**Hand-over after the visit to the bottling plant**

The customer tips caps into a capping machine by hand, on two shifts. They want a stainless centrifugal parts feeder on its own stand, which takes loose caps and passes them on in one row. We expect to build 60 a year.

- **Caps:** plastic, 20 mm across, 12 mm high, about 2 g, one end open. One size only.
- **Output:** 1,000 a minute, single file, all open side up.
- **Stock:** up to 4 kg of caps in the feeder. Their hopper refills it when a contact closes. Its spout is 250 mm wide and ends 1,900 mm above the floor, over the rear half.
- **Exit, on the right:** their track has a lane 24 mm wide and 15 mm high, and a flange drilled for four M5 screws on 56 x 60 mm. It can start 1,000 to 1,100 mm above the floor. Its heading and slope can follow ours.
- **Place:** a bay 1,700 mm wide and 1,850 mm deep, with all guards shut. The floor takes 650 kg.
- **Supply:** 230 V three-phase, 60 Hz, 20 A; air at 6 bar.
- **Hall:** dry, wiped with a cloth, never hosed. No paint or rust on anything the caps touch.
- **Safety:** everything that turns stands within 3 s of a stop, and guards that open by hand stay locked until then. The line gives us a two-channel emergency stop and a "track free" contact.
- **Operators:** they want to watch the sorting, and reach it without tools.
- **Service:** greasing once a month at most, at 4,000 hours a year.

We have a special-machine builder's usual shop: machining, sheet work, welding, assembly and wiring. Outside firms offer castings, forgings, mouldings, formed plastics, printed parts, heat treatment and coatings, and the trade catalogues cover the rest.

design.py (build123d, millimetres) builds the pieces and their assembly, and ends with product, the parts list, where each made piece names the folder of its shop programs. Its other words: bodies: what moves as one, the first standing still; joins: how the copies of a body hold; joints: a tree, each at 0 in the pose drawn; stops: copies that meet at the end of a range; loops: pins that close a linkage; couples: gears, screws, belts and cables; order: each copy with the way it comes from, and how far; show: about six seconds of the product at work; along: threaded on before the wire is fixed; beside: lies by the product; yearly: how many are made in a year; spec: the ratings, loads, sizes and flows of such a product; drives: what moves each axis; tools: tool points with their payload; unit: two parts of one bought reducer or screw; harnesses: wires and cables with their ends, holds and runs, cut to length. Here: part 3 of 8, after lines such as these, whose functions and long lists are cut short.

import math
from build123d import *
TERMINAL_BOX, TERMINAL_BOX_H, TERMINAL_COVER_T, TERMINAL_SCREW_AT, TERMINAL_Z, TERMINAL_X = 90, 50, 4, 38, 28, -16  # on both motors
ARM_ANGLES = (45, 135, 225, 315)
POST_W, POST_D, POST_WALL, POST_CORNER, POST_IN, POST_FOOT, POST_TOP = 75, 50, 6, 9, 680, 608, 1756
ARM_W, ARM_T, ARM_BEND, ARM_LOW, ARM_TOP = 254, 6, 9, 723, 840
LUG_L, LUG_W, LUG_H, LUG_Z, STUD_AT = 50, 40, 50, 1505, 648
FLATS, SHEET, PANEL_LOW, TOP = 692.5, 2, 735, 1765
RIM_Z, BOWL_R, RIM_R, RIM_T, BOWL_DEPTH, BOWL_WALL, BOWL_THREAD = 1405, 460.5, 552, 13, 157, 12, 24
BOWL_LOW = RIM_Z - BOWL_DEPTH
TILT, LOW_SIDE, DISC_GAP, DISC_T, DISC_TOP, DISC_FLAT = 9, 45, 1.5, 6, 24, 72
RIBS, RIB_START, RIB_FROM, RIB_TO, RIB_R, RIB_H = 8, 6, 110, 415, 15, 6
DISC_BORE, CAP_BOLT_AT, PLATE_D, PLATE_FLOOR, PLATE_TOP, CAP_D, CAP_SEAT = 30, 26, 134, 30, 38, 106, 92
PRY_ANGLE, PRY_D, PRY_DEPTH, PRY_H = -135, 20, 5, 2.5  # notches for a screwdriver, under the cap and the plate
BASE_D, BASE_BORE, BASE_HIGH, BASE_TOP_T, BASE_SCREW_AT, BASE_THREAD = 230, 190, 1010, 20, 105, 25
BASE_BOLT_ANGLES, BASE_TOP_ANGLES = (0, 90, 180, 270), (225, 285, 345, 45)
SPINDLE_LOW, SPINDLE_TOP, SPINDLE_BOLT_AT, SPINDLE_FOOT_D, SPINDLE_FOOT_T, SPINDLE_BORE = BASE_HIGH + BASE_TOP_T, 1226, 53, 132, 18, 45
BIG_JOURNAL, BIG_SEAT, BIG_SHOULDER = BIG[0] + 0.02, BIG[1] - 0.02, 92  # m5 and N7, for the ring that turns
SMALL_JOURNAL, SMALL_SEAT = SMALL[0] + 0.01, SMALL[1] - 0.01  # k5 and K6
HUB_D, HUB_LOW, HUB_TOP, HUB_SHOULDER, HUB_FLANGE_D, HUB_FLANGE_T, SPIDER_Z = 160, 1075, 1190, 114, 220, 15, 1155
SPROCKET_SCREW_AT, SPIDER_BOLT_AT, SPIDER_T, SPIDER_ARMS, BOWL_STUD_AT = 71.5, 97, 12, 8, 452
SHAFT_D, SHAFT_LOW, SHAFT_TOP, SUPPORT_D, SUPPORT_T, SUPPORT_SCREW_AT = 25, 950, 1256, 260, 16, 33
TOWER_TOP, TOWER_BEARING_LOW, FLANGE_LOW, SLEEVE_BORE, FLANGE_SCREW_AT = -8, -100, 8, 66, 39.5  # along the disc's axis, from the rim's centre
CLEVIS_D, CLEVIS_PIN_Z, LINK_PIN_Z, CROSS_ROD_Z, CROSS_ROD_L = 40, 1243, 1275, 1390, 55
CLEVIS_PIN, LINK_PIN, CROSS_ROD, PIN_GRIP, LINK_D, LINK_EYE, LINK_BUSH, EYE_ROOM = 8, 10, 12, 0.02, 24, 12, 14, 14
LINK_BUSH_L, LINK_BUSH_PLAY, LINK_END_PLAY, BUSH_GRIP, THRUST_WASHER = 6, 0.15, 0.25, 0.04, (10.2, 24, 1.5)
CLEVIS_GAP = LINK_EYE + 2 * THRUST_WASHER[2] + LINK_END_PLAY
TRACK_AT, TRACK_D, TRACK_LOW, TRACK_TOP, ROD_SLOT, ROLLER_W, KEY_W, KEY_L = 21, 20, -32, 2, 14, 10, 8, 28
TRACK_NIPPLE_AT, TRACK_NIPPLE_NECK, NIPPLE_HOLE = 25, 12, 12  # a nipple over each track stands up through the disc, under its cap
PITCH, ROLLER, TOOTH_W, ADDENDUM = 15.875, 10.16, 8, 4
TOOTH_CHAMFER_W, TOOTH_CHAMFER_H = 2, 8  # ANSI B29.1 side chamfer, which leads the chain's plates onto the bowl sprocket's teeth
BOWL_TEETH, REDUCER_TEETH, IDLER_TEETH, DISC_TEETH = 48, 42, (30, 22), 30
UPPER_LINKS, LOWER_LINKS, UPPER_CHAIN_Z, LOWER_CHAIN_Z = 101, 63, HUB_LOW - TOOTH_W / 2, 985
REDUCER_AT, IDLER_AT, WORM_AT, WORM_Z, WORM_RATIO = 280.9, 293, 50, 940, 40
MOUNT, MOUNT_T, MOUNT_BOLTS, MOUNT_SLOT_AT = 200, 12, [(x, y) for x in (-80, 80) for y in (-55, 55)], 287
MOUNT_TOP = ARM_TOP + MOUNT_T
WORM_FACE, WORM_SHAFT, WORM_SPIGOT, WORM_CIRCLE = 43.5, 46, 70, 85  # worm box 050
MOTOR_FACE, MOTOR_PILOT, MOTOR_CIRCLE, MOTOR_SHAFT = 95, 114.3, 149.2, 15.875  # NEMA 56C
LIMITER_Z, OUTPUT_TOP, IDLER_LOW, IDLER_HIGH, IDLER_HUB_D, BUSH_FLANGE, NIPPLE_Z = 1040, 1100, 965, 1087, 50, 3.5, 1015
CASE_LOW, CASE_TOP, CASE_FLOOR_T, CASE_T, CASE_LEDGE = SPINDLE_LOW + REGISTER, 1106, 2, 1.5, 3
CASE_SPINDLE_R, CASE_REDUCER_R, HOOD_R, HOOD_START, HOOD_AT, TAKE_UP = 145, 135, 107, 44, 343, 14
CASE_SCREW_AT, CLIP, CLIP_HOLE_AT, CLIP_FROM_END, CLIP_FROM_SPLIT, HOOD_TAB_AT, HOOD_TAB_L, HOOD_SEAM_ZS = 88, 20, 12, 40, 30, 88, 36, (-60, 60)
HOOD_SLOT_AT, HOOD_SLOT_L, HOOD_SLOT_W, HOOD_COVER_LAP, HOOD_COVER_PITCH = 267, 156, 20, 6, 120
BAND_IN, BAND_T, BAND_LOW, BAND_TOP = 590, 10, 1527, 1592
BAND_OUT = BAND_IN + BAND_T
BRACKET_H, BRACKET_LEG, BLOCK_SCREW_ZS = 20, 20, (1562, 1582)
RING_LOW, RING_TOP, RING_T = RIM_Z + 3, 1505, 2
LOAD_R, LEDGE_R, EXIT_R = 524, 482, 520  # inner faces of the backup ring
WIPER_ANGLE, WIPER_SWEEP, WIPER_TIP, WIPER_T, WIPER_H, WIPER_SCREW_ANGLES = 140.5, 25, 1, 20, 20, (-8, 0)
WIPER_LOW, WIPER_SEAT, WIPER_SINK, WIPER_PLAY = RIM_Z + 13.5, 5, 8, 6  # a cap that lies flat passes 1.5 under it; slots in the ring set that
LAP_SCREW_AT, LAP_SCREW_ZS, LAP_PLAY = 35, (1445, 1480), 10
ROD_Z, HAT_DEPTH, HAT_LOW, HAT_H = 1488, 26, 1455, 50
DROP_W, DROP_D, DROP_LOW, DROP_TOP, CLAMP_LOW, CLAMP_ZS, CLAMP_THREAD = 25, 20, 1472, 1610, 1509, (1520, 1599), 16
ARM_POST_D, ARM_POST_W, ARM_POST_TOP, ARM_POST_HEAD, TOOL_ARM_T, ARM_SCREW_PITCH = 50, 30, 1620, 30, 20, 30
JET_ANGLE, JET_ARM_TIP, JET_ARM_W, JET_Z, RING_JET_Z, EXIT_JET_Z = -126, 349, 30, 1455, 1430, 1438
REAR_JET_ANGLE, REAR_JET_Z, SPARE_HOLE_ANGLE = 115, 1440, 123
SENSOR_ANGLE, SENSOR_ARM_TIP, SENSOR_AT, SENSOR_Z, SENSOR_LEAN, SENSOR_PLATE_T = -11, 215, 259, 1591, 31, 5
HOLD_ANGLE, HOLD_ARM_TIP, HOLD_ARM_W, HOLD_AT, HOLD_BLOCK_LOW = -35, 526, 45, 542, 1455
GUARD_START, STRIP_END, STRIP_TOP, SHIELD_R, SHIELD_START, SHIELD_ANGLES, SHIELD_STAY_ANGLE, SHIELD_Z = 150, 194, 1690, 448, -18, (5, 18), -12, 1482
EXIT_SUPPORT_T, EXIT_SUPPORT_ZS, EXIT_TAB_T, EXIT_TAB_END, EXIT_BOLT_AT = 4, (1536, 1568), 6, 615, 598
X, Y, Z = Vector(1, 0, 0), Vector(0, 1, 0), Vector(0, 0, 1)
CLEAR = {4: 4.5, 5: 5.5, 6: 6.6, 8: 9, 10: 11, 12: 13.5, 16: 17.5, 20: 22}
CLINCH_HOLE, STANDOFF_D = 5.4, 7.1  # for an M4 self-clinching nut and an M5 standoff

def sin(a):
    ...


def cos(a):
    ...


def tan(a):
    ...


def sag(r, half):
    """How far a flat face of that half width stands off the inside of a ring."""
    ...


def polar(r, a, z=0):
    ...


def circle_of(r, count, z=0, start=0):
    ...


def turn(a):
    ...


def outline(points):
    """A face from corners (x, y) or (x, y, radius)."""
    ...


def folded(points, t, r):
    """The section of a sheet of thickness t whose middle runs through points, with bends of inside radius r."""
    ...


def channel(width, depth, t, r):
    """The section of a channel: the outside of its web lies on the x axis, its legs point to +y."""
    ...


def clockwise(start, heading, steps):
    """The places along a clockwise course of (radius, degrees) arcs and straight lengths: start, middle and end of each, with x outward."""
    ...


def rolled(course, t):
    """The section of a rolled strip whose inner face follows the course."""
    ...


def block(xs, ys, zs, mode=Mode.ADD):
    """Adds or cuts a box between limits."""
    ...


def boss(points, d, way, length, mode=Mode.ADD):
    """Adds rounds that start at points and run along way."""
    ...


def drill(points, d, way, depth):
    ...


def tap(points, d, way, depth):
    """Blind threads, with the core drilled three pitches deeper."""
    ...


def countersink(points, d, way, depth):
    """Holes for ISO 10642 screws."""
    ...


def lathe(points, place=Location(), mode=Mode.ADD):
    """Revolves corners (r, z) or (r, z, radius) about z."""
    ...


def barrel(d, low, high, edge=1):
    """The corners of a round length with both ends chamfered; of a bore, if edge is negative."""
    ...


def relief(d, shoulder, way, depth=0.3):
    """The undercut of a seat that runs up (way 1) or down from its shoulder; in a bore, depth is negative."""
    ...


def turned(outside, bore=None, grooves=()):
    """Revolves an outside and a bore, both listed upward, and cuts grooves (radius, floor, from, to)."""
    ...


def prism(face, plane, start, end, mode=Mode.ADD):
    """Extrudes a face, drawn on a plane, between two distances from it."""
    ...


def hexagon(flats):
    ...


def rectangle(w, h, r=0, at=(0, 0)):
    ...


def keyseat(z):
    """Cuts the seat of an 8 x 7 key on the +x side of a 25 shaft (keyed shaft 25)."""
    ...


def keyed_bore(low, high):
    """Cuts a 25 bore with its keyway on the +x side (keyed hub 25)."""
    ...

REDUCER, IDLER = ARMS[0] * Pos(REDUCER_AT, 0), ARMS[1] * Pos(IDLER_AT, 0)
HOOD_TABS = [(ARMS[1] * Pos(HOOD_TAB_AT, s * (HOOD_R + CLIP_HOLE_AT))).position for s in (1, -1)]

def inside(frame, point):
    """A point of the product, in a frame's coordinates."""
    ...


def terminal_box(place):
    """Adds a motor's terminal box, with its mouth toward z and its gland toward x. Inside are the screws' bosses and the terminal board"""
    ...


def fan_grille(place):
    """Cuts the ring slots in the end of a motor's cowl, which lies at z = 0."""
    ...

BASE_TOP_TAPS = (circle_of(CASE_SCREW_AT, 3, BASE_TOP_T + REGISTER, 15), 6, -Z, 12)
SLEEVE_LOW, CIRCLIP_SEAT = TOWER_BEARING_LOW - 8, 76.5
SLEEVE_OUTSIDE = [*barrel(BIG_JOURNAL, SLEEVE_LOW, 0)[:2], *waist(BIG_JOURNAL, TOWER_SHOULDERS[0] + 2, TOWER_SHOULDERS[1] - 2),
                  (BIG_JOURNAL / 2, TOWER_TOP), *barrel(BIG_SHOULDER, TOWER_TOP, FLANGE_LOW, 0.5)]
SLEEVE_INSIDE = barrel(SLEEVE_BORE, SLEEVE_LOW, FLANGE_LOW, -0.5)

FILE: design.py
SLEEVE_GROOVES = [(BIG_JOURNAL / 2, CIRCLIP_SEAT / 2, TOWER_BEARING_LOW - 2.65, TOWER_BEARING_LOW), relief(BIG_JOURNAL, TOWER_TOP, -1)]  # the first for a DIN 471 circlip of 80
SLEEVE_TAPS = (circle_of(FLANGE_SCREW_AT, 4, FLANGE_LOW, 45), 5, -Z, 10)


def make_drive_sleeve():
    with BuildPart() as sleeve:
        turned(SLEEVE_OUTSIDE, SLEEVE_INSIDE, SLEEVE_GROOVES)
        tap(*SLEEVE_TAPS)
    return sleeve.part


def make_circlip():
    with BuildPart() as clip:
        turned([(45.5, -2.5), (45.5, 0)], [(CIRCLIP_SEAT / 2, -2.5), (CIRCLIP_SEAT / 2, 0)])
        block((0, 50), (-4, 4), (-3, 0), Mode.SUBTRACT)
    return clip.part


FLANGE_D, FLANGE_TOP, FLANGE_BOSS, FLANGE_BORE, FLANGE_PILOT, FLANGE_SINK = 130, DISC_TOP - DISC_T, SLEEVE_BORE - 0.06, 36, DISC_BORE - 0.2, (10, 5.5)
FLANGE_OUTSIDE = [*barrel(FLANGE_BOSS, TRACK_LOW, 0)[:2], (FLANGE_BOSS / 2, FLANGE_LOW), *barrel(FLANGE_D, FLANGE_LOW, FLANGE_TOP, 0.5),
                  (FLANGE_PILOT / 2, FLANGE_TOP), *barrel(FLANGE_PILOT, 0, DISC_TOP - 0.5)[2:]]
FLANGE_INSIDE = [*barrel(FLANGE_BORE, TRACK_LOW, 0, -0.5)[:2], (FLANGE_BORE / 2, TRACK_TOP), (0, TRACK_TOP), (0, DISC_TOP - 0.5)]
FLANGE_RELIEF, FLANGE_SCREWS = relief(FLANGE_PILOT, FLANGE_TOP, 1), circle_of(FLANGE_SCREW_AT, 4, FLANGE_TOP, 45)
FLANGE_TAPS = ([(0, s * CAP_BOLT_AT, FLANGE_TOP) for s in (-1, 1)], 8, -Z, 16)
TRACKS, TRACK_NIPPLES = ([(s * at, 0, z) for s in (-1, 1)] for at, z in ((TRACK_AT, TRACK_LOW), (TRACK_NIPPLE_AT, FLANGE_TOP)))


def make_drive_flange():
    """Its boss has the slot for the link's cross rod, and a bored track for the roller on each end of that. Grease comes in over each roller."""
    with BuildPart() as flange:
        turned(FLANGE_OUTSIDE, FLANGE_INSIDE, [FLANGE_RELIEF])
        block((-SLEEVE_BORE / 2, SLEEVE_BORE / 2), (-ROD_SLOT / 2, ROD_SLOT / 2), (TRACK_LOW, TRACK_TOP), Mode.SUBTRACT)
        drill(TRACKS, TRACK_D, Z, TRACK_TOP - TRACK_LOW)
        drill(FLANGE_SCREWS, CLEAR[5], -Z, FLANGE_TOP - FLANGE_LOW)
        drill(FLANGE_SCREWS, FLANGE_SINK[0], -Z, FLANGE_SINK[1])
        tap(*FLANGE_TAPS)
        drill(TRACK_NIPPLES, 6, -Z, FLANGE_TOP - TRACK_TOP)
    return flange.part


CLEVIS_TOP, CLEVIS_BORE, CLEVIS_FLOOR = LINK_PIN_Z + 11, SMALL_JOURNAL + 0.02, SHAFT_TOP + 1  # F7 on the shaft's end
CLEVIS_OUTSIDE = [(16, SPINDLE_TOP), (16, SPINDLE_TOP + 3), (CLEVIS_D / 2, SPINDLE_TOP + 5), *barrel(CLEVIS_D, 0, CLEVIS_TOP, 2)[2:]]
CLEVIS_INSIDE = [*barrel(CLEVIS_BORE, SPINDLE_TOP, 0, -0.5)[:2], (CLEVIS_BORE / 2, CLEVIS_FLOOR), (0, CLEVIS_FLOOR), (0, CLEVIS_TOP)]
CLEVIS_HOLES = [([(CLEVIS_D / 2, 0, z)], d - PIN_GRIP) for z, d in ((CLEVIS_PIN_Z, CLEVIS_PIN), (LINK_PIN_Z, LINK_PIN))]


def make_clevis():
    with BuildPart() as clevis:
        turned(CLEVIS_OUTSIDE, CLEVIS_INSIDE)
        block((-CLEVIS_GAP / 2, CLEVIS_GAP / 2), (-CLEVIS_D / 2, CLEVIS_D / 2), (LINK_PIN_Z - EYE_ROOM, CLEVIS_TOP), Mode.SUBTRACT)
        for points, d in CLEVIS_HOLES:
            drill(points, d, -X, CLEVIS_D)
    return clevis.part


LINK_L = CROSS_ROD_Z - LINK_PIN_Z
LINK_OUTSIDE = [*barrel(LINK_D, -LINK_D / 2, 0)[:2], *barrel(LINK_D, 0, LINK_L + 11, 2)[2:]]
LINK_HOLES = [([(LINK_EYE / 2, 0, 0)], LINK_BUSH), ([(LINK_D / 2, 0, LINK_L)], CROSS_ROD - PIN_GRIP)]


def make_link():
    with BuildPart() as link:
        turned(LINK_OUTSIDE)
        for s in (-1, 1):
            block((s * LINK_EYE / 2, s * LINK_D), (-LINK_D, LINK_D), (-LINK_D / 2, EYE_ROOM), Mode.SUBTRACT)
        for points, d in LINK_HOLES:
            drill(points, d, -X, LINK_D)
    return link.part


ROLLER_R, ROLLER_BORE = TRACK_D / 2 - 0.03, CROSS_ROD + 0.04


def make_drive_roller():
    """A ball zone that slides on the cross rod."""
    with BuildPart() as roller:
        Sphere(ROLLER_R)
        Cylinder(TRACK_D, ROLLER_W, mode=Mode.INTERSECT)
        Cylinder(ROLLER_BORE / 2, ROLLER_W, mode=Mode.SUBTRACT)
    return roller.part


# Bowl and disc


def make_spider_plate():
    with BuildPart() as plate:
        prism(outline([(p.X, p.Y, 20) for p in circle_of(215, SPIDER_ARMS, 0, 22.5)]), Plane.XY, 0, SPIDER_T)
        drill([(0, 0, 0)], HUB_D + 0.4, Z, SPIDER_T)
        drill(circle_of(SPIDER_BOLT_AT, SPIDER_ARMS, 0, 22.5), CLEAR[8], Z, SPIDER_T)
    return plate.part


def make_spider_arm():
    root, tip = HUB_FLANGE_D / 2 + 10, BOWL_STUD_AT + 20
    with BuildPart() as arm:
        prism(channel(54, 38, 4, 4), Plane((0, 0, 0), (0, -1, 0), (1, 0, 0)), root, tip)
        prism(outline([(tip - 120, -38), (tip, -38), (tip, -24)]), Plane.XZ, -30, 30, Mode.SUBTRACT)
        drill([(BOWL_STUD_AT, 0, 0)], 14, -Z, 4)
    return arm.part


def bowl_wall(r, depth):
    """The point of a sphere about the rim's centre, so far below the rim."""
    return (math.sqrt(r * r - depth * depth), RIM_Z - depth)


BOWL_FOOT_R, BOWL_FOOT_H, BOWL_STUDS = BOWL_STUD_AT + 18, 30, circle_of(BOWL_STUD_AT, SPIDER_ARMS, BOWL_LOW)


def bowl_section():
    outer = BOWL_R + BOWL_WALL
    with BuildSketch(Plane.XZ) as section:
        with BuildLine():
            ThreePointArc(bowl_wall(BOWL_R, 0), bowl_wall(BOWL_R, 80), bowl_wall(BOWL_R, BOWL_DEPTH))
            Polyline(bowl_wall(BOWL_R, BOWL_DEPTH), (BOWL_FOOT_R, BOWL_LOW), (BOWL_FOOT_R, BOWL_LOW + BOWL_FOOT_H), bowl_wall(outer, 95))
            ThreePointArc(bowl_wall(outer, 95), bowl_wall(outer, 60), bowl_wall(outer, RIM_T + 8))
            RadiusArc(bowl_wall(outer, RIM_T + 8), (outer + 8, RIM_Z - RIM_T), 8.5)
            Polyline((outer + 8, RIM_Z - RIM_T), (RIM_R, RIM_Z - RIM_T), (RIM_R, RIM_Z - 1), (RIM_R - 1, RIM_Z), bowl_wall(BOWL_R, 0))
        make_face()
    return section.sketch


def make_bowl():
    with BuildPart() as bowl:
        revolve(bowl_section(), Axis.Z)
        tap(BOWL_STUDS, 12, Z, BOWL_THREAD)
    return bowl.part


DISC_EDGE = Vector((BOWL_R - DISC_GAP) * cos(TILT), 0.5 - (BOWL_R - DISC_GAP) * sin(TILT))
DISC_CONE = math.degrees(math.atan2(DISC_TOP - DISC_EDGE.Y, DISC_EDGE.X - DISC_FLAT))


def make_disc_form(below):
    """The solid under the disc's upper face, or under a face so far below it: a shallow cone with eight ribs."""
    shoulder, far, r = DISC_FLAT - below * tan(DISC_CONE / 2), DISC_EDGE.X + 10, RIB_R - below
    flank = Pos(DISC_FLAT, 0, DISC_TOP) * Rot(0, 90 + DISC_CONE, 0) * Pos(RIB_R - RIB_H, 0)
    start, end = ((at - DISC_FLAT) / cos(DISC_CONE) for at in (RIB_FROM, RIB_TO))
    with BuildPart() as form:
        lathe([(0, -120), (far, -120), (far, DISC_TOP - below - (far - shoulder) * tan(DISC_CONE)), (shoulder, DISC_TOP - below, 40 - below),
               (0, DISC_TOP - below)])
        for k in range(RIBS):
            lathe([(0, start - r), (r, start - r, r), (r, end + r, r), (0, end + r)], turn(RIB_START + 360 * k / RIBS) * flank)
    return form.part


DISC_TRIM = [(DISC_EDGE.X + up * tan(TILT), DISC_EDGE.Y + up) for up in (-20, 10)]  # the edge follows the bowl's wall
DISC_BOLTS, NIPPLE_HOLES = [(0, s * CAP_BOLT_AT, DISC_TOP) for s in (-1, 1)], [(x, y, DISC_TOP) for x, y, _ in TRACK_NIPPLES]


def make_disc():
    with BuildPart() as disc:
        add(make_disc_form(0))
        add(make_disc_form(DISC_T), mode=Mode.SUBTRACT)
        lathe([(0, DISC_TRIM[0][1]), *DISC_TRIM, (DISC_TRIM[1][0], PLATE_TOP), (0, PLATE_TOP)], mode=Mode.INTERSECT)
        drill([(0, 0, DISC_TOP)], DISC_BORE, -Z, DISC_T)
        drill(DISC_BOLTS, CLEAR[8], -Z, DISC_T)
        drill(NIPPLE_HOLES, NIPPLE_HOLE, -Z, DISC_T)
    return disc.part


PLATE_OUTSIDE = [*barrel(PLATE_D, DISC_TOP, PLATE_TOP, 0.5)[:2], (PLATE_D / 2, DISC_TOP + 5), (CAP_D / 2 + 2, PLATE_TOP)]
PLATE_INSIDE = [(0, DISC_TOP), (0, PLATE_FLOOR), (CAP_SEAT / 2, PLATE_FLOOR), *barrel(CAP_SEAT, 0, PLATE_TOP, -0.5)[2:]]
PLATE_NOTCH, CAP_NOTCH = (polar((d + PRY_D) / 2 - PRY_DEPTH, PRY_ANGLE, z) for d, z in ((PLATE_D, DISC_TOP), (CAP_D, PLATE_TOP)))


def make_disc_plate():
    with BuildPart() as plate:
        turned(PLATE_OUTSIDE, PLATE_INSIDE)
        drill(DISC_BOLTS, CLEAR[8], Z, PLATE_FLOOR - DISC_TOP)
        drill(NIPPLE_HOLES, NIPPLE_HOLE, Z, PLATE_FLOOR - DISC_TOP)
        drill([PLATE_NOTCH], PRY_D, Z, PRY_H)
    return plate.part


CAP_LIP, CAP_LOW, CAP_CORD, CAP_RING_Z = CAP_SEAT / 2 - 0.15, PLATE_FLOOR + 1, 2, PLATE_TOP - 3
CAP_GROOVE = (CAP_LIP, CAP_SEAT / 2 - 1.65, CAP_RING_Z - 1.3, CAP_RING_Z + 1.3)  # an O-ring, squeezed 17%, holds the cap
CAP_OUTSIDE = [(CAP_LIP - 0.5, CAP_LOW), (CAP_LIP, CAP_LOW + 1.5), (CAP_LIP, PLATE_TOP), (CAP_D / 2, PLATE_TOP),
               (CAP_D / 2, PLATE_TOP + 6, 3), (15, PLATE_TOP + 14, 100), (0, PLATE_TOP + 14)]
CAP_INSIDE = [(CAP_SEAT / 2 - 4, CAP_LOW), (CAP_SEAT / 2 - 4, PLATE_TOP + 1), (0, PLATE_TOP + 1)]


def make_disc_cap():
    with BuildPart() as cap:
        turned(CAP_OUTSIDE, CAP_INSIDE, [CAP_GROOVE])
        drill([CAP_NOTCH], PRY_D, Z, PRY_H)
    return cap.part


def make_cap_ring():
    with BuildPart() as ring:
        Torus(CAP_GROOVE[1] + CAP_CORD / 2, CAP_CORD / 2)
    return ring.part


# Drive


def wrapped(circles):
    """For a loop round circles (centre, radius), anticlockwise: each one's centre, radius, the angle at which the loop meets it, the degrees it wraps and the free run after it."""
    spans = [(b - a, ra - rb) for (a, ra), (b, rb) in zip(circles, circles[1:] + circles[:1])]
    leaves = [math.degrees(math.atan2(span.Y, span.X) + math.asin(less / span.length)) - 90 for span, less in spans]
    return [(*circles[k], leaves[k - 1], (leaves[k] - leaves[k - 1]) % 360, math.sqrt(span.length**2 - less**2)) for k, (span, less) in enumerate(spans)]


def chain_pins(wheels, links, gap):
    """For each sprocket (centre, teeth), the places of the pins on it and on the run after it. The first sprocket has a tooth gap at the angle gap."""
    runs = wrapped([(centre, teeth * PITCH / 2 / math.pi) for centre, teeth in wheels])
    lengths = [r * math.radians(wrap) + free for _, r, _, wrap, free in runs]
    step, first, pins = sum(lengths) / links, runs[0][1] * math.radians(gap - runs[0][2]) % PITCH, []
    for k, (centre, r, meets, wrap, _) in enumerate(runs):
        before, arc = sum(lengths[:k]), r * math.radians(wrap)
        along = [s for n in range(links) if 0 <= (s := first + n * step - before) < lengths[k]]
        pins.append([Pos(centre) * turn(meets + math.degrees(min(s, arc) / r)) * Pos(r, max(s - arc, 0)) for s in along])
    return pins


UPPER_PINS = chain_pins([(Vector(0, 0), BOWL_TEETH), (REDUCER.position, REDUCER_TEETH), (IDLER.position, IDLER_TEETH[0])], UPPER_LINKS, 0)
LOWER_PINS = chain_pins([(Vector(0, 0), DISC_TEETH), (IDLER.position, IDLER_TEETH[1])], LOWER_LINKS, LOW_SIDE)


def meshed(pins, centre, z):
    """A sprocket's place, with its x through the first pin on it."""
    to = pins[0].position - centre
    return Pos(centre.X, centre.Y, z) * turn(math.degrees(math.atan2(to.Y, to.X)))


def make_chain(pins):
    """Number 50 roller chain, with the plates of each side as one strip."""
    points = [pin.position for wheel in pins for pin in wheel]
    sides = []
    for out in (1, -1):
        crests = [p + Z.cross(a - b).normalized() * (7.5 * out) for a, p, b in zip(points[-1:] + points[:-1], points, points[1:] + points[:1])]
        waists = [(p + q) / 2 + Z.cross(p - q).normalized() * (5.5 * out) for p, q in zip(points, points[1:] + points[:1])]
        sides.append(Wire([Edge.make_three_point_arc(waists[k - 1], crests[k], waists[k]) for k in range(len(points))]))
    with BuildPart() as chain:
        for start in (-8.7, 4.7):
            prism(Face(sides[0], [sides[1]]), Plane.XY, start, start + 4)
        boss([p - Z * 4.7 for p in points], ROLLER - 0.4, Z, 9.4)
    return chain.part


def pitch_radius(teeth):
    return PITCH / 2 / sin(180 / teeth)


BOWL_TIP_R = pitch_radius(BOWL_TEETH) + ADDENDUM


def tooth_side(r):
    """The corner (r, z) on the upper chamfer of the bowl sprocket's teeth."""
    return r, TOOTH_W / 2 - TOOTH_CHAMFER_W * (1 + (r - BOWL_TIP_R) / TOOTH_CHAMFER_H)


def sprocket_teeth(teeth):
    """A plate for number 50 chain, with a gap on +x. The bought sprockets are drawn without their side chamfers."""
    r, seat, each = pitch_radius(teeth), ROLLER / 2 + 0.1, 360 / teeth
    root = [Vector(r, 0) + polar(seat, a) for a in (240, 180, 120)]
    tips = [polar(r + ADDENDUM, each / 2 + s * math.degrees(1 / r)) for s in (-1, 1)]
    tooth = [Edge.make_three_point_arc(*root), Edge.make_line(root[2], tips[0]), Edge.make_line(*tips), Edge.make_line(tips[1], root[0].rotate(Axis.Z, each))]
    prism(Face(Wire([edge.rotate(Axis.Z, each * k) for k in range(teeth) for edge in tooth])), Plane.XY, -TOOTH_W / 2, TOOTH_W / 2)


def make_plate_sprocket(teeth, bore):
    with BuildPart() as sprocket:
        sprocket_teeth(teeth)
        drill([(0, 0, -TOOTH_W / 2)], bore, Z, TOOTH_W)
    return sprocket.part


def make_sprocket_blank():
    with BuildPart() as blank:
        sprocket_teeth(BOWL_TEETH)
        drill([(0, 0, -TOOTH_W / 2)], HUB_SHOULDER, Z, TOOTH_W)
        drill(circle_of(SPROCKET_SCREW_AT, 6, -TOOTH_W / 2), CLEAR[8], Z, TOOTH_W)
    return blank.part


def make_bowl_sprocket():
    past = BOWL_TIP_R + 1
    with BuildPart() as sprocket:
        add(make_sprocket_blank())
        for side in (Location(), Rot(180, 0, 0)):
            lathe([tooth_side(BOWL_TIP_R - TOOTH_CHAMFER_H), tooth_side(past), (past, TOOTH_W / 2)], side, Mode.SUBTRACT)
    return sprocket.part


def make_disc_sprocket():
    with BuildPart() as sprocket:
        sprocket_teeth(DISC_TEETH)
        boss([(0, 0, 0)], 60, -Z, 30)
        keyed_bore(-30, TOOTH_W / 2)
        drill([(SHAFT_D / 2, 0, -18)], 6, X, 20)
    return sprocket.part


def make_mounting_plate():
    """One pattern for both the reducer and the idler."""
    with BuildPart() as plate:
        prism(rectangle(MOUNT, MOUNT - 30, 8), Plane.XY, 0, MOUNT_T)
        drill([(*p, 0) for p in MOUNT_BOLTS], CLEAR[10], Z, MOUNT_T)
        countersink(circle_of(WORM_CIRCLE / 2, 4, 0, 45), 8, Z, MOUNT_T)
        countersink([(0, 0, 0)], 12, Z, MOUNT_T)
    return plate.part


def make_nut_plate():
    with BuildPart() as plate:
        prism(rectangle(MOUNT - 10, 30, 3), Plane.XY, -10, 0)
        drill([(x, 0, 0) for x, y in MOUNT_BOLTS if y > 0], 10, -Z, 10)
    return plate.part


RISE = WORM_Z - WORM_FACE - MOUNT_TOP
RISE_OUTSIDE, RISE_INSIDE, RISE_HOLES = barrel(110, 0, RISE, 0.5), barrel(WORM_SPIGOT + 0.1, 0, RISE, -0.5), circle_of(WORM_CIRCLE / 2, 4, 0, 45)
RISE_WINDOW_W, RISE_WINDOW_H = 42, 22


def make_reducer_spacer():
    """Its window admits a key to the collar under the reducer. With that slack, the output shaft is drawn up between the spider's arms,
    and the gearmotor slides out on its plate from under the chain case."""
    with BuildPart() as spacer:
        turned(RISE_OUTSIDE, RISE_INSIDE)
        block((-RISE_WINDOW_W / 2, RISE_WINDOW_W / 2), (-WORM_CIRCLE, WORM_CIRCLE), (RISE - RISE_WINDOW_H, RISE), Mode.SUBTRACT)
        drill(RISE_HOLES, CLEAR[8], Z, RISE)
    return spacer.part


WORM = Pos(WORM_AT, -MOTOR_FACE, 0) * Rot(-90, 0, 0)  # on the motor's face, z along its shaft
MOTOR_BOLTS = circle_of(MOTOR_CIRCLE / 2, 4, 0, 45)


def make_reducer_case():
    """Worm box 050 with a NEMA 56C input; the output is along z."""
    with BuildPart() as case:
        prism(outline([(-60, -60, 14), (84, -60, 8), (84, 60, 8), (-60, 60, 14)]), Plane.XY, -38, 38)
        boss([(0, 0, -WORM_FACE)], 104, Z, 2 * WORM_FACE)
        boss([(0, 0, -WORM_SHAFT)], WORM_SPIGOT, Z, 2 * WORM_SHAFT)
        lathe([(0, 4.5), (MOTOR_PILOT / 2 + 0.02, 4.5), (MOTOR_PILOT / 2 + 0.02, 0), (82.5, 0), (82.5, 12), (50, 12), (32, 36), (0, 36)], WORM)
        lathe([(0, -WORM_SHAFT), (20.05, -WORM_SHAFT), (20.05, -12.05), (36, -12.05), (36, 12.05), (20.05, 12.05), (20.05, WORM_SHAFT), (0, WORM_SHAFT)],
              mode=Mode.SUBTRACT)
        lathe([(0, 0), (12.55, 0), (12.55, 59.95), (15.05, 59.95), (15.05, 140.05), (0, 140.05)], WORM, Mode.SUBTRACT)
        drill([(WORM * Pos(p)).position for p in MOTOR_BOLTS], 10.5, Y, 12)
        drill(circle_of(WORM_CIRCLE / 2, 4, -WORM_FACE, 45), 8, Z, 17)
    return case.part


def make_reducer_wheel():
    with BuildPart() as wheel:
        lathe([(0, -WORM_SHAFT), (20, -WORM_SHAFT), (20, -12), (34.5, -12), (34.5, 12), (20, 12), (20, WORM_SHAFT), (0, WORM_SHAFT)])
        keyed_bore(-WORM_SHAFT, WORM_SHAFT)
    return wheel.part


def make_reducer_worm():
    with BuildPart() as worm:
        lathe([(0, 6), (12.5, 6), (12.5, 60), (15, 60), (15, 140), (0, 140)])
        drill([(0, 0, 6)], MOTOR_SHAFT, Z, 49)
        block((0, 10.2), (-2.38, 2.38), (6, 55), Mode.SUBTRACT)
    return worm.part


MOTOR_BOX = Pos(120, TERMINAL_Z, -110) * Rot(90, 0, 0)

def make_motor_case():
    """NEMA 56C motor, fan cooled."""
    with BuildPart() as motor:
        lathe([(0, 3.5), (MOTOR_PILOT / 2, 3.5), (MOTOR_PILOT / 2, 0), (82.5, 0), (82.5, -22), (78, -26), (78, -215), (85, -215), (85, -285, 16), (0, -285)])
        terminal_box(MOTOR_BOX)
        fan_grille(Pos(0, 0, -285))
        drill([(0, 0, 4)], 17.1, -Z, 204.05)
        drill([(0, 0, -64.95)], 76, -Z, 70.1)
        drill(MOTOR_BOLTS, 9.525, -Z, 18)
    return motor.part


def make_motor_shaft():
    with BuildPart() as shaft:
        lathe([(0, -200), (8.5, -200), (8.5, -135), (37.5, -135), (37.5, -65), (8.5, -65), (8.5, 4), (MOTOR_SHAFT / 2, 4), (MOTOR_SHAFT / 2, 52), (0, 52)])
        block((0, 10), (-2.38, 2.38), (14, 49))
    return shaft.part


OUTPUT_KEY_ZS, OUTPUT_LOW, OUTPUT_SHOULDERS = (WORM_Z, UPPER_CHAIN_Z), WORM_Z - WORM_SHAFT - 16, (WORM_Z + WORM_SHAFT, LIMITER_Z)
OUTPUT_OUTSIDE = [*barrel(SHAFT_D, OUTPUT_LOW, OUTPUT_TOP)[:2], (SHAFT_D / 2, OUTPUT_SHOULDERS[0]), *barrel(32, *OUTPUT_SHOULDERS, 0.5),
                  (SHAFT_D / 2, OUTPUT_SHOULDERS[1]), *barrel(SHAFT_D, OUTPUT_LOW, OUTPUT_TOP)[2:]]
OUTPUT_RELIEFS = [relief(SHAFT_D, OUTPUT_SHOULDERS[0], -1), relief(SHAFT_D, OUTPUT_SHOULDERS[1], 1)]


def make_output_shaft():
    with BuildPart() as shaft:
        turned(OUTPUT_OUTSIDE, grooves=OUTPUT_RELIEFS)
        for z in OUTPUT_KEY_ZS:
            keyseat(z)
    return shaft.part


def make_clamp_collar():
    with BuildPart() as collar:
        lathe([(SHAFT_D / 2, 0), (22.5, 0), (22.5, 15), (SHAFT_D / 2, 15)])
        block((0, 25), (-0.8, 0.8), (0, 15), Mode.SUBTRACT)
    return collar.part


LIMITER_SEAT, LIMITER_SCREW_Z = 49, LIMITER_Z + 8


def make_torque_limiter():
    """Friction type: the sprocket sits between two linings under a disc spring and nut."""
    low, high = UPPER_CHAIN_Z - TOOTH_W / 2, UPPER_CHAIN_Z + TOOTH_W / 2
    with BuildPart() as limiter:
        lathe([(0, LIMITER_Z), (28, LIMITER_Z), (28, low - 10), (44.5, low - 10), (44.5, low), (LIMITER_SEAT / 2, low),
               (LIMITER_SEAT / 2, high), (44.5, high), (44.5, high + 9), (30, high + 12), (0, high + 12)])
        prism(hexagon(60), Plane.XY, high + 12, OUTPUT_TOP - 2)
        keyed_bore(LIMITER_Z, OUTPUT_TOP)
        drill([(0, 0, LIMITER_SCREW_Z)], 6, -Y, 30)
    return limiter.part


IDLER_JOURNAL, IDLER_TOP, IDLER_THREAD, BUSH_D, BUSH_RIM = SHAFT_D - 0.05, IDLER_HIGH + 16, 26, 32, 39
IDLER_OUTSIDE = [*barrel(IDLER_HUB_D, MOUNT_TOP, 0)[:2], (IDLER_HUB_D / 2, IDLER_LOW - 12), (BUSH_RIM / 2, IDLER_LOW),
                 (IDLER_JOURNAL / 2, IDLER_LOW), *barrel(IDLER_JOURNAL, 0, IDLER_TOP)[2:]]
IDLER_RELIEF = relief(IDLER_JOURNAL, IDLER_LOW, 1)


def make_idler_post():
    with BuildPart() as post:
        turned(IDLER_OUTSIDE, grooves=[IDLER_RELIEF])
        tap([(0, 0, MOUNT_TOP)], 12, Z, IDLER_THREAD)
    return post.part


IDLER_HUB_OUTSIDE, IDLER_HUB_INSIDE = (barrel(d, IDLER_LOW + BUSH_FLANGE, IDLER_HIGH - BUSH_FLANGE, edge) for d, edge in ((IDLER_HUB_D, 0.5), (BUSH_D, -0.5)))


def make_idler_hub():
    with BuildPart() as hub:
        turned(IDLER_HUB_OUTSIDE, IDLER_HUB_INSIDE)
        drill([(0, 0, NIPPLE_Z)], 6, X, IDLER_HUB_D / 2)
    return hub.part


def make_idler_bush():
    seat = (BUSH_D + BUSH_GRIP) / 2
    with BuildPart() as bush:
        turned([(BUSH_RIM / 2, 0), (BUSH_RIM / 2, BUSH_FLANGE), (seat, BUSH_FLANGE), (seat, 32)], [(SHAFT_D / 2, 0), (SHAFT_D / 2, 32)])
    return bush.part


def make_grease_nipple(neck=3):
    with BuildPart() as nipple:
        lathe([(0, -5.5), (3, -5.5), (3, neck), (2.2, neck + 3), (3.25, neck + 5), (2, neck + 7.5), (0, neck + 7.5)])
        prism(hexagon(7), Plane.XY, 0, neck)
        drill([(0, 0, -5.5)], 2, Z, neck + 11)
    return nipple.part


# Chain case and hood

CASE_RUNS = wrapped([(Vector(0, 0), CASE_SPINDLE_R), (polar(REDUCER_AT + TAKE_UP / 2, ARM_ANGLES[0]), CASE_REDUCER_R), (polar(HOOD_AT, ARM_ANGLES[1]), HOOD_R)])
CASE_SIDES = [(Pos(centre) * turn(meets + wrap) * Pos(r, 0, CASE_TOP), free) for centre, r, meets, wrap, free in CASE_RUNS]  # each straight wall's start, with x outward, and its length
CASE_SPLIT = -CASE_SIDES[1][0].position.X / Plane(CASE_SIDES[1][0]).y_dir.X  # where the covers meet on the long wall
CLIPS = [side * Pos(0, along) for side, length in CASE_SIDES for along in (CLIP_FROM_END, length - CLIP_FROM_END)]
CLIPS += [CASE_SIDES[1][0] * Pos(0, CASE_SPLIT + s * CLIP_FROM_SPLIT) for s in (-1, 1)]
CLIP_HOLES = [(clip * Pos(-CLIP_HOLE_AT, 0)).position for clip in CLIPS]


def case_plan(out):
    """The case's outline, so far outside the inner face of its wall."""
    arcs = [Edge.make_three_point_arc(*[centre + polar(r + out, meets + wrap * f) for f in (0, 0.5, 1)]) for centre, r, meets, wrap, _ in CASE_RUNS]
    return Face(Wire([*arcs, *[Edge.make_line(a @ 1, b @ 0) for a, b in zip(arcs, arcs[1:] + arcs[:1])]]))


def make_case_floor():
    """Lies on the base top. Its slots pass the output shaft and the idler's lower sprocket."""
    with BuildPart() as floor:
        prism(case_plan(CASE_T + CASE_LEDGE), Plane.XY, 0, CASE_FLOOR_T)
        drill([(0, 0, 0)], SPINDLE_FOOT_D + 8, Z, CASE_FLOOR_T)
        for drive, width in ((REDUCER, 38), (IDLER, 130)):
            prism(rectangle(width + TAKE_UP, width, width / 2, (TAKE_UP / 2, 0)), Plane(drive), 0, CASE_FLOOR_T, Mode.SUBTRACT)
        drill([polar(BASE_SCREW_AT, a) for a in BASE_TOP_ANGLES], 20, Z, CASE_FLOOR_T)
        drill([(p.X, p.Y, 0) for p in BASE_TOP_TAPS[0]], CLEAR[6], Z, CASE_FLOOR_T)
        drill(HOOD_TABS, CLINCH_HOLE, Z, CASE_FLOOR_T)
    return floor.part


def make_case_wall():
    """Its one hole admits the key for the limiter's set screw."""
    with BuildPart() as wall:
        prism(case_plan(CASE_T), Plane.XY, CASE_LOW + CASE_FLOOR_T, CASE_TOP)
        prism(case_plan(0), Plane.XY, CASE_LOW, CASE_TOP, Mode.SUBTRACT)
        side = CASE_SIDES[0][0]
        key = inside(side, (REDUCER * Pos(0, -CASE_REDUCER_R, LIMITER_SCREW_Z)).position)
        drill([(side * Pos(0, key.Y, key.Z)).position], 8, Plane(side).x_dir, CASE_T)
    return wall.part


def make_case_clip():
    """The face x = 0 lies on the wall, and z = 0 under the cover."""
    with BuildPart() as clip:
        prism(folded([(-SHEET / 2, -CLIP), (-SHEET / 2, -SHEET / 2), (-CLIP, -SHEET / 2)], SHEET, SHEET), Plane.XZ, -CLIP / 2, CLIP / 2)
        drill([(-CLIP_HOLE_AT, 0, 0)], CLINCH_HOLE, -Z, SHEET)
    return clip.part


def make_case_cover(side):
    """One half of the cover, which closes round the rim housing."""
    with BuildPart() as cover:
        prism(case_plan(CASE_T), Plane.XY, 0, CASE_T)
        split(bisect_by=Plane((side * 0.5, 0, 0), z_dir=(side, 0, 0)))
        drill([(0, 0, 0)], HUB_D + 6, Z, CASE_T)
        drill([(p.X, p.Y, 0) for p in CLIP_HOLES if side * p.X > 0], CLEAR[5], Z, CASE_T)
    return cover.part


def make_reducer_cover():
    return make_case_cover(1)


def make_idler_cover():
    return make_case_cover(-1)


HOOD_HALF = (CASE_LOW - ARM_TOP) / 2
HOOD_SLOT_Z, HOOD_COVER_XS = NIPPLE_Z - ARM_TOP - HOOD_HALF, [HOOD_SLOT_AT + s * HOOD_COVER_PITCH / 2 for s in (-1, 1)]


def make_chain_hood():
    """One side of the hood, and, turned over, the other: tabs for the arm and the case, and a flange where the two meet.
    The upper slot admits a grease gun to the idler's nipple, the lower one a spanner to the bolts that tension its chains."""
    mid, seam, tab = HOOD_R + CASE_T / 2, HOOD_AT + HOOD_R + CASE_T / 2, HOOD_HALF - CASE_T / 2
    wall = outline([(HOOD_START, HOOD_R + CASE_T), (seam + CASE_T / 2, HOOD_R + CASE_T, HOOD_R - 10 + CASE_T),
                    (seam + CASE_T / 2, CASE_T, CASE_T), (seam + CLIP, CASE_T),
                    (seam + CLIP, 0), (seam - CASE_T / 2, 0, 2 * CASE_T), (seam - CASE_T / 2, HOOD_R, HOOD_R - 10), (HOOD_START, HOOD_R)])
    with BuildPart() as hood:
        prism(wall, Plane.XY, -HOOD_HALF, HOOD_HALF)
        for s in (-1, 1):
            block((HOOD_TAB_AT - HOOD_TAB_L / 2 - 2, HOOD_TAB_AT + HOOD_TAB_L / 2 + 2), (0, 2 * HOOD_R), (s * (HOOD_HALF - 5), s * HOOD_HALF), Mode.SUBTRACT)
            prism(rectangle(HOOD_SLOT_L, HOOD_SLOT_W, HOOD_SLOT_W / 2, (HOOD_SLOT_AT, s * HOOD_SLOT_Z)), Plane.XZ,
                  -HOOD_R - CASE_T, -HOOD_R, Mode.SUBTRACT)
        prism(folded([(HOOD_R + CLIP, -tab), (mid, -tab), (mid, tab), (HOOD_R + CLIP, tab)], CASE_T, CASE_T), Plane.YZ,
              HOOD_TAB_AT - HOOD_TAB_L / 2, HOOD_TAB_AT + HOOD_TAB_L / 2)
        drill([(HOOD_TAB_AT, HOOD_R + CLIP_HOLE_AT, -HOOD_HALF)], CLEAR[5], Z, 2 * HOOD_HALF)
        drill([(HOOD_AT + HOOD_R + CLIP_HOLE_AT, 0, z) for z in HOOD_SEAM_ZS], CLEAR[4], Y, CASE_T)
        drill([(x, HOOD_R, 0) for x in HOOD_COVER_XS], CLINCH_HOLE, Y, CASE_T)
    return hood.part


def make_hood_cover():
    """Closes both slots of one side of the hood."""
    with BuildPart() as cover:
        prism(rectangle(HOOD_SLOT_L + 2 * HOOD_COVER_LAP, 2 * (HOOD_SLOT_Z + HOOD_COVER_LAP) + HOOD_SLOT_W, HOOD_COVER_LAP, (HOOD_SLOT_AT, 0)),
              Plane.XY, 0, CASE_T)
        drill([(x, 0, 0) for x in HOOD_COVER_XS], CLEAR[4], Z, CASE_T)
    return cover.part


# Tooling


def make_band():
    with BuildPart() as band:
        lathe([(BAND_IN, BAND_LOW), (BAND_OUT, BAND_LOW), (BAND_OUT, BAND_TOP), (BAND_IN, BAND_TOP)])
    return band.part


BRACKET_END, BRACKET_LOW, BRACKET_SLOT = POST_IN - 5, DROP_TOP - BRACKET_H, (28, CLEAR[16], CLEAR[16] / 2, (STUD_AT, 0))
BRACKET_TAPS = ([(BAND_OUT + BRACKET_LEG / 2, -LUG_W / 2, z) for z in EXIT_SUPPORT_ZS], 6, Y, 14)


def make_band_bracket():
    """Its leg is strapped to the band, and its arm is jacked on the post's stud."""
    with BuildPart() as bracket:
        block((BAND_OUT, BRACKET_END), (-LUG_W / 2, LUG_W / 2), (CLAMP_LOW, DROP_TOP))
        block((BAND_OUT + BRACKET_LEG, BRACKET_END), (-LUG_W, LUG_W), (CLAMP_LOW, BRACKET_LOW), Mode.SUBTRACT)
        prism(rectangle(*BRACKET_SLOT), Plane.XY, BRACKET_LOW, DROP_TOP, Mode.SUBTRACT)
        drill([(BAND_OUT, 0, CLAMP_ZS[0])], 6, X, BRACKET_LEG)
        tap([(BAND_OUT, 0, CLAMP_ZS[1])], 6, X, CLAMP_THREAD)
        tap(*BRACKET_TAPS)
    return bracket.part


# The backup ring is a spiral of two strips; the parts leave between its end and its start.
# The load ring's curl runs out in a straight that laps inside the guide ring's, up to the ledge's tangent, and is screwed to it: the parts only step down.
SPIRAL_R, CURL_R, LOAD_FROM, LOAD_SWEEP, LOAD_RUN = 410, 358, -58, 59, 106
GUIDE_LEAD, LEDGE_TO, GUIDE_TO, GUIDE_TAIL = 55, 78, -13, 110
SPIRAL_CENTRE, CURL = polar(LOAD_R - SPIRAL_R, LOAD_FROM), math.degrees(math.acos((LEDGE_R - RING_T - CURL_R) / (LOAD_R - CURL_R)))
LOAD_COURSE = clockwise(SPIRAL_CENTRE + polar(SPIRAL_R, LOAD_FROM + LOAD_SWEEP), LOAD_FROM + LOAD_SWEEP - 90,
                        [(SPIRAL_R, LOAD_SWEEP), (LOAD_R, LOAD_RUN), (CURL_R, CURL), (LOAD_R - CURL_R) * sin(CURL)])
LAP = LOAD_COURSE[-1][2] * Pos(0, LAP_SCREW_AT)
GUIDE_FROM, OPENING = 360 + LOAD_FROM - LOAD_RUN - CURL, math.degrees(math.acos((LEDGE_R - SPIRAL_R) / (EXIT_R - SPIRAL_R)))
GUIDE_COURSE = clockwise(polar(LEDGE_R, GUIDE_FROM) + polar(GUIDE_LEAD, GUIDE_FROM + 90), GUIDE_FROM - 90,
                         [GUIDE_LEAD, (LEDGE_R, GUIDE_FROM - LEDGE_TO), (EXIT_R - SPIRAL_R) * sin(OPENING), (SPIRAL_R, OPENING),
                          (EXIT_R, LEDGE_TO - OPENING - GUIDE_TO), GUIDE_TAIL])
# The left jet blows through the ring, over the caps that lie flat, and topples those that stand higher. The right one hangs over the lane, and blows
# the good ones on into the exit. The rear one, behind the wiper, slants 30 degrees down onto the inner half of each cap: it skims a closed top, but
# catches in an open one and throws that cap off the ledge.
RING_JETS = [LOAD_COURSE[2][0] * Pos(-CURL_R, 0) * turn(-9.5) * Pos(CURL_R, 0), GUIDE_COURSE[-1][2] * Pos(0, 12), turn(REAR_JET_ANGLE) * Pos(LEDGE_R, 0)]
WIPER_SCREWS = [turn(WIPER_ANGLE + a) * Pos(LEDGE_R, 0, WIPER_LOW + WIPER_H / 2) for a in WIPER_SCREW_ANGLES]
STAY, STAY_D, STAY_THREAD = GUIDE_COURSE[-1][0] * Pos(0, -10, SHIELD_Z), 12, 13
STAY_TAP = ([(0, 0, 0)], 5, -X, STAY_THREAD)
STAY_MITRE = math.degrees(math.asin(inside(STAY, SPIRAL_CENTRE).Y / (SPIRAL_R + RING_T)))
STAY_L = -inside(STAY, SPIRAL_CENTRE).X - (SPIRAL_R + RING_T) * cos(STAY_MITRE)
STAY_END, MITRE_TAP = STAY * Pos(-STAY_L, 0) * turn(-STAY_MITRE), ([(-STAY_L, 0, 0)], 5, polar(1, -STAY_MITRE), STAY_THREAD)
JET_SCREWS, JET_W, JET_D, JET_H, JET_WEB, JET_LUGS, JET_PORT = ((0, 20), (0, 44)), 16, 20, 75, 8, (10, 55), 7
NOZZLE_D, NOZZLE_Z, NOZZLE_AT, NOZZLE_WALL, NOZZLE_SEAT, NOZZLE_BEND = 4, RIM_Z + 17, JET_D - 6, 0.5, JET_LUGS[1] + 10, 8
RING_NOZZLE, ARM_NOZZLE, EXIT_NOZZLE, REAR_NOZZLE = (RING_JET_Z - NOZZLE_Z, 90, NOZZLE_AT + 1.5), (8, 45, 22), (7, 60, 16), (6, 60, 26)  # drop, bend, tip
REAR_NOZZLE_Z = REAR_JET_Z - REAR_NOZZLE[0] - (NOZZLE_AT + RING_T / 2) / tan(REAR_NOZZLE[1])  # where it passes the ring


def ring_holes(place, d, zs):
    """Cuts holes, one over the other, at a place on a ring's inner face."""
    drill([(place * Pos(-1, 0, z)).position for z in zs], d, Plane(place).x_dir, RING_T + 2)


def ring_slot(place, wide, high):
    prism(rectangle(wide, high, min(wide, high) / 2), Plane(place * Plane.YZ.location), -1, RING_T + 1, Mode.SUBTRACT)


def make_load_ring():
    with BuildPart() as ring:
        prism(rolled(LOAD_COURSE, RING_T), Plane.XY, RING_LOW, RING_TOP)
        ring_holes(RING_JETS[0], CLEAR[4], [RING_JET_Z + z for _, z in JET_SCREWS])
        ring_holes(RING_JETS[0], NOZZLE_D + 2, [NOZZLE_Z])
        ring_holes(LAP, CLEAR[5], LAP_SCREW_ZS)
        drill([(STAY_END * Pos(1, 0)).position], CLEAR[5], -Plane(STAY_END).x_dir, RING_T + 2)
    return ring.part


def make_guide_ring():
    with BuildPart() as ring:
        prism(rolled(GUIDE_COURSE, RING_T), Plane.XY, RING_LOW, RING_TOP)
        for jet, low in zip(RING_JETS[1:], (EXIT_JET_Z, REAR_JET_Z)):
            ring_holes(jet, CLEAR[4], [low + z for _, z in JET_SCREWS])
        ring_holes(RING_JETS[2], 2 * NOZZLE_D, [REAR_NOZZLE_Z])
        ring_holes(turn(SPARE_HOLE_ANGLE) * Pos(LEDGE_R, 0), NOZZLE_D + 2, [NOZZLE_Z])
        for a in SHIELD_ANGLES:
            drill([polar(EXIT_R - 1, a, SHIELD_Z)], CLEAR[5], polar(1, a), RING_T + 2)
        drill([STAY.position], CLEAR[5], Plane(STAY).x_dir, RING_T)
        for z in LAP_SCREW_ZS:
            ring_slot(LAP * Pos(RING_T, 0, z), CLEAR[5] + LAP_PLAY, CLEAR[5])
        for screw in WIPER_SCREWS:
            ring_slot(screw, CLEAR[4], CLEAR[4] + WIPER_PLAY)
    return ring.part


def make_stay(length, mitre):
    """A round bar, tapped at one end and mitred at the other to stand on the load ring."""
    with BuildPart() as stay:
        boss([(0, 0, 0)], STAY_D, -X, length + STAY_D)
        split(bisect_by=Plane((-length, 0, 0), z_dir=polar(1, -mitre)))
        tap(*STAY_TAP)
    return stay.part


def make_ring_stay():
    """Holds the free start of the load ring off the guide ring, above the parts that leave between them."""
    with BuildPart() as stay:
        add(make_stay(STAY_L, STAY_MITRE))
        tap(*MITRE_TAP)
    return stay.part


def make_wiper():
    """A curved wedge over the ledge: caps that lie flat pass under it, and it sweeps off those on edge or stacked. Its nose lies behind the load ring's end."""
    ends = (WIPER_SWEEP / 2, 0, -WIPER_SWEEP / 2)
    with BuildPart() as wiper:
        with BuildSketch():
            with BuildLine():
                back = ThreePointArc(*[polar(LEDGE_R, a) for a in ends])
                face = ThreePointArc(*[polar(LEDGE_R - t, a) for t, a in zip((WIPER_TIP, (WIPER_TIP + WIPER_T) / 2, WIPER_T), ends)])
                Line(back @ 0, face @ 0)
                Line(back @ 1, face @ 1)
            make_face()
        extrude(amount=WIPER_H, dir=Z)
        for a in WIPER_SCREW_ANGLES:
            drill([polar(LEDGE_R + 1, a, WIPER_H / 2)], CLEAR[4], -polar(1, a), WIPER_T)
            drill([polar(LEDGE_R - WIPER_SEAT, a, WIPER_H / 2)], WIPER_SINK, -polar(1, a), WIPER_T)
    return wiper.part


def make_hat_bracket():
    """Its feet lie on the outside of the ring."""
    lean = math.degrees(30 / (LOAD_R + RING_T))
    foot = [(turn(lean) * Pos(LOAD_R + RING_T + SHEET / 2, y)).position - X * (LOAD_R + RING_T) for y in (10, -9)]
    half = [(foot[0].X, foot[0].Y), (foot[1].X, foot[1].Y), (HAT_DEPTH - SHEET / 2, foot[1].Y)]
    with BuildPart() as hat:
        prism(folded(half + [(x, -y) for x, y in half[::-1]], SHEET, SHEET), Plane.XY, 0, HAT_H)
        drill([(HAT_DEPTH, 0, ROD_Z - HAT_LOW)], CLEAR[10], -X, SHEET)
    return hat.part


INNER_FACE = BAND_IN - sag(BAND_IN, DROP_W / 2)


def make_drop_bar():
    """The face x = 0 lies on the band."""
    with BuildPart() as bar:
        block((0, DROP_D), (-DROP_W / 2, DROP_W / 2), (DROP_LOW, DROP_TOP))
        drill([(0, 0, z) for z in CLAMP_ZS], 6, X, DROP_D)
        drill([(0, 0, ROD_Z)], CLEAR[10], X, DROP_D)
    return bar.part


def make_clamp_strap():
    with BuildPart() as strap:
        prism(turn(-90) * channel(DROP_W, 13, SHEET, SHEET), Plane.XY, CLAMP_LOW, DROP_TOP)
        drill([(0, 0, z) for z in CLAMP_ZS], CLEAR[6], X, SHEET)
    return strap.part


ARM_SCREW_XS = [(ARM_POST_D + s * ARM_SCREW_PITCH) / 2 for s in (-1, 1)]
ARM_POST_TAPS = [([(0, 0, CLAMP_ZS[1])], 6, X, CLAMP_THREAD), ([(x, 0, ARM_POST_TOP) for x in ARM_SCREW_XS], 6, -Z, 12)]


def make_arm_post():
    """A drop bar with a head for a tool arm."""
    with BuildPart() as post:
        block((0, ARM_POST_D), (-ARM_POST_W / 2, ARM_POST_W / 2), (DROP_LOW, ARM_POST_TOP))
        block((DROP_D, ARM_POST_D), (-ARM_POST_W, ARM_POST_W), (DROP_LOW, ARM_POST_TOP - ARM_POST_HEAD), Mode.SUBTRACT)
        drill([(0, 0, CLAMP_ZS[0])], 6, X, DROP_D)
        drill([(0, 0, ROD_Z)], CLEAR[10], X, DROP_D)
        for threads in ARM_POST_TAPS:
            tap(*threads)
    return post.part


def tool_arm(tip, root, width, screws):
    block((tip, root), (-width / 2, width / 2), (0, TOOL_ARM_T))
    drill([(x, 0, 0) for x in screws], CLEAR[6], Z, TOOL_ARM_T)


OUTER_ARM_SCREWS, INNER_ARM_SCREWS = [BAND_OUT + x for x in ARM_SCREW_XS], [BAND_IN - sag(BAND_IN, ARM_POST_W / 2) - x for x in ARM_SCREW_XS]
JET_PLATE_W, JET_PLATE_SCREWS, SENSOR_PLATE_W, SENSOR_PLATE_SCREWS, SENSOR_SCREWS = 52, (9, 43), 105, (14, 91), ((28, 22), (-35, -22))
OUTER_ARM_ROOT, INNER_ARM_ROOT = BAND_OUT + ARM_POST_D + 4, BAND_IN + 4
JET_ARM_TAPS = ([(JET_ARM_TIP + x, JET_ARM_W / 2, TOOL_ARM_T / 2) for x in JET_PLATE_SCREWS], 5, -Y, 12)
SENSOR_ARM_TAPS = ([(SENSOR_ARM_TIP + x, -ARM_POST_W / 2, TOOL_ARM_T / 2) for x in SENSOR_PLATE_SCREWS], 5, Y, 12)


def make_jet_arm():
    with BuildPart() as arm:
        tool_arm(JET_ARM_TIP, OUTER_ARM_ROOT, JET_ARM_W, OUTER_ARM_SCREWS)
        tap(*JET_ARM_TAPS)
    return arm.part


def make_sensor_arm():
    with BuildPart() as arm:
        tool_arm(SENSOR_ARM_TIP, INNER_ARM_ROOT, ARM_POST_W, INNER_ARM_SCREWS)
        tap(*SENSOR_ARM_TAPS)
    return arm.part


def make_hold_down_arm():
    with BuildPart() as arm:
        tool_arm(HOLD_ARM_TIP, OUTER_ARM_ROOT, HOLD_ARM_W, OUTER_ARM_SCREWS)
        drill([(HOLD_AT, 0, 0)], CLEAR[12], Z, TOOL_ARM_T)
    return arm.part


JET_PLATE_LOW, JET_PLATE_T, ARM_SCREW_Z = 1442, 3, ARM_POST_TOP + TOOL_ARM_T / 2


def make_jet_plate():
    """Drawn with x outward from the plate's face on the arm."""
    with BuildPart() as plate:
        prism(rectangle(JET_PLATE_W, ARM_POST_TOP + TOOL_ARM_T - JET_PLATE_LOW, 4, (0, (ARM_POST_TOP + TOOL_ARM_T + JET_PLATE_LOW) / 2)),
              Plane.YZ, 0, JET_PLATE_T)
        drill([(0, y - JET_PLATE_W / 2, ARM_SCREW_Z) for y in JET_PLATE_SCREWS], CLEAR[5], X, JET_PLATE_T)
        drill([(0, y, JET_Z + z) for y, z in JET_SCREWS], CLEAR[4], X, JET_PLATE_T)
    return plate.part
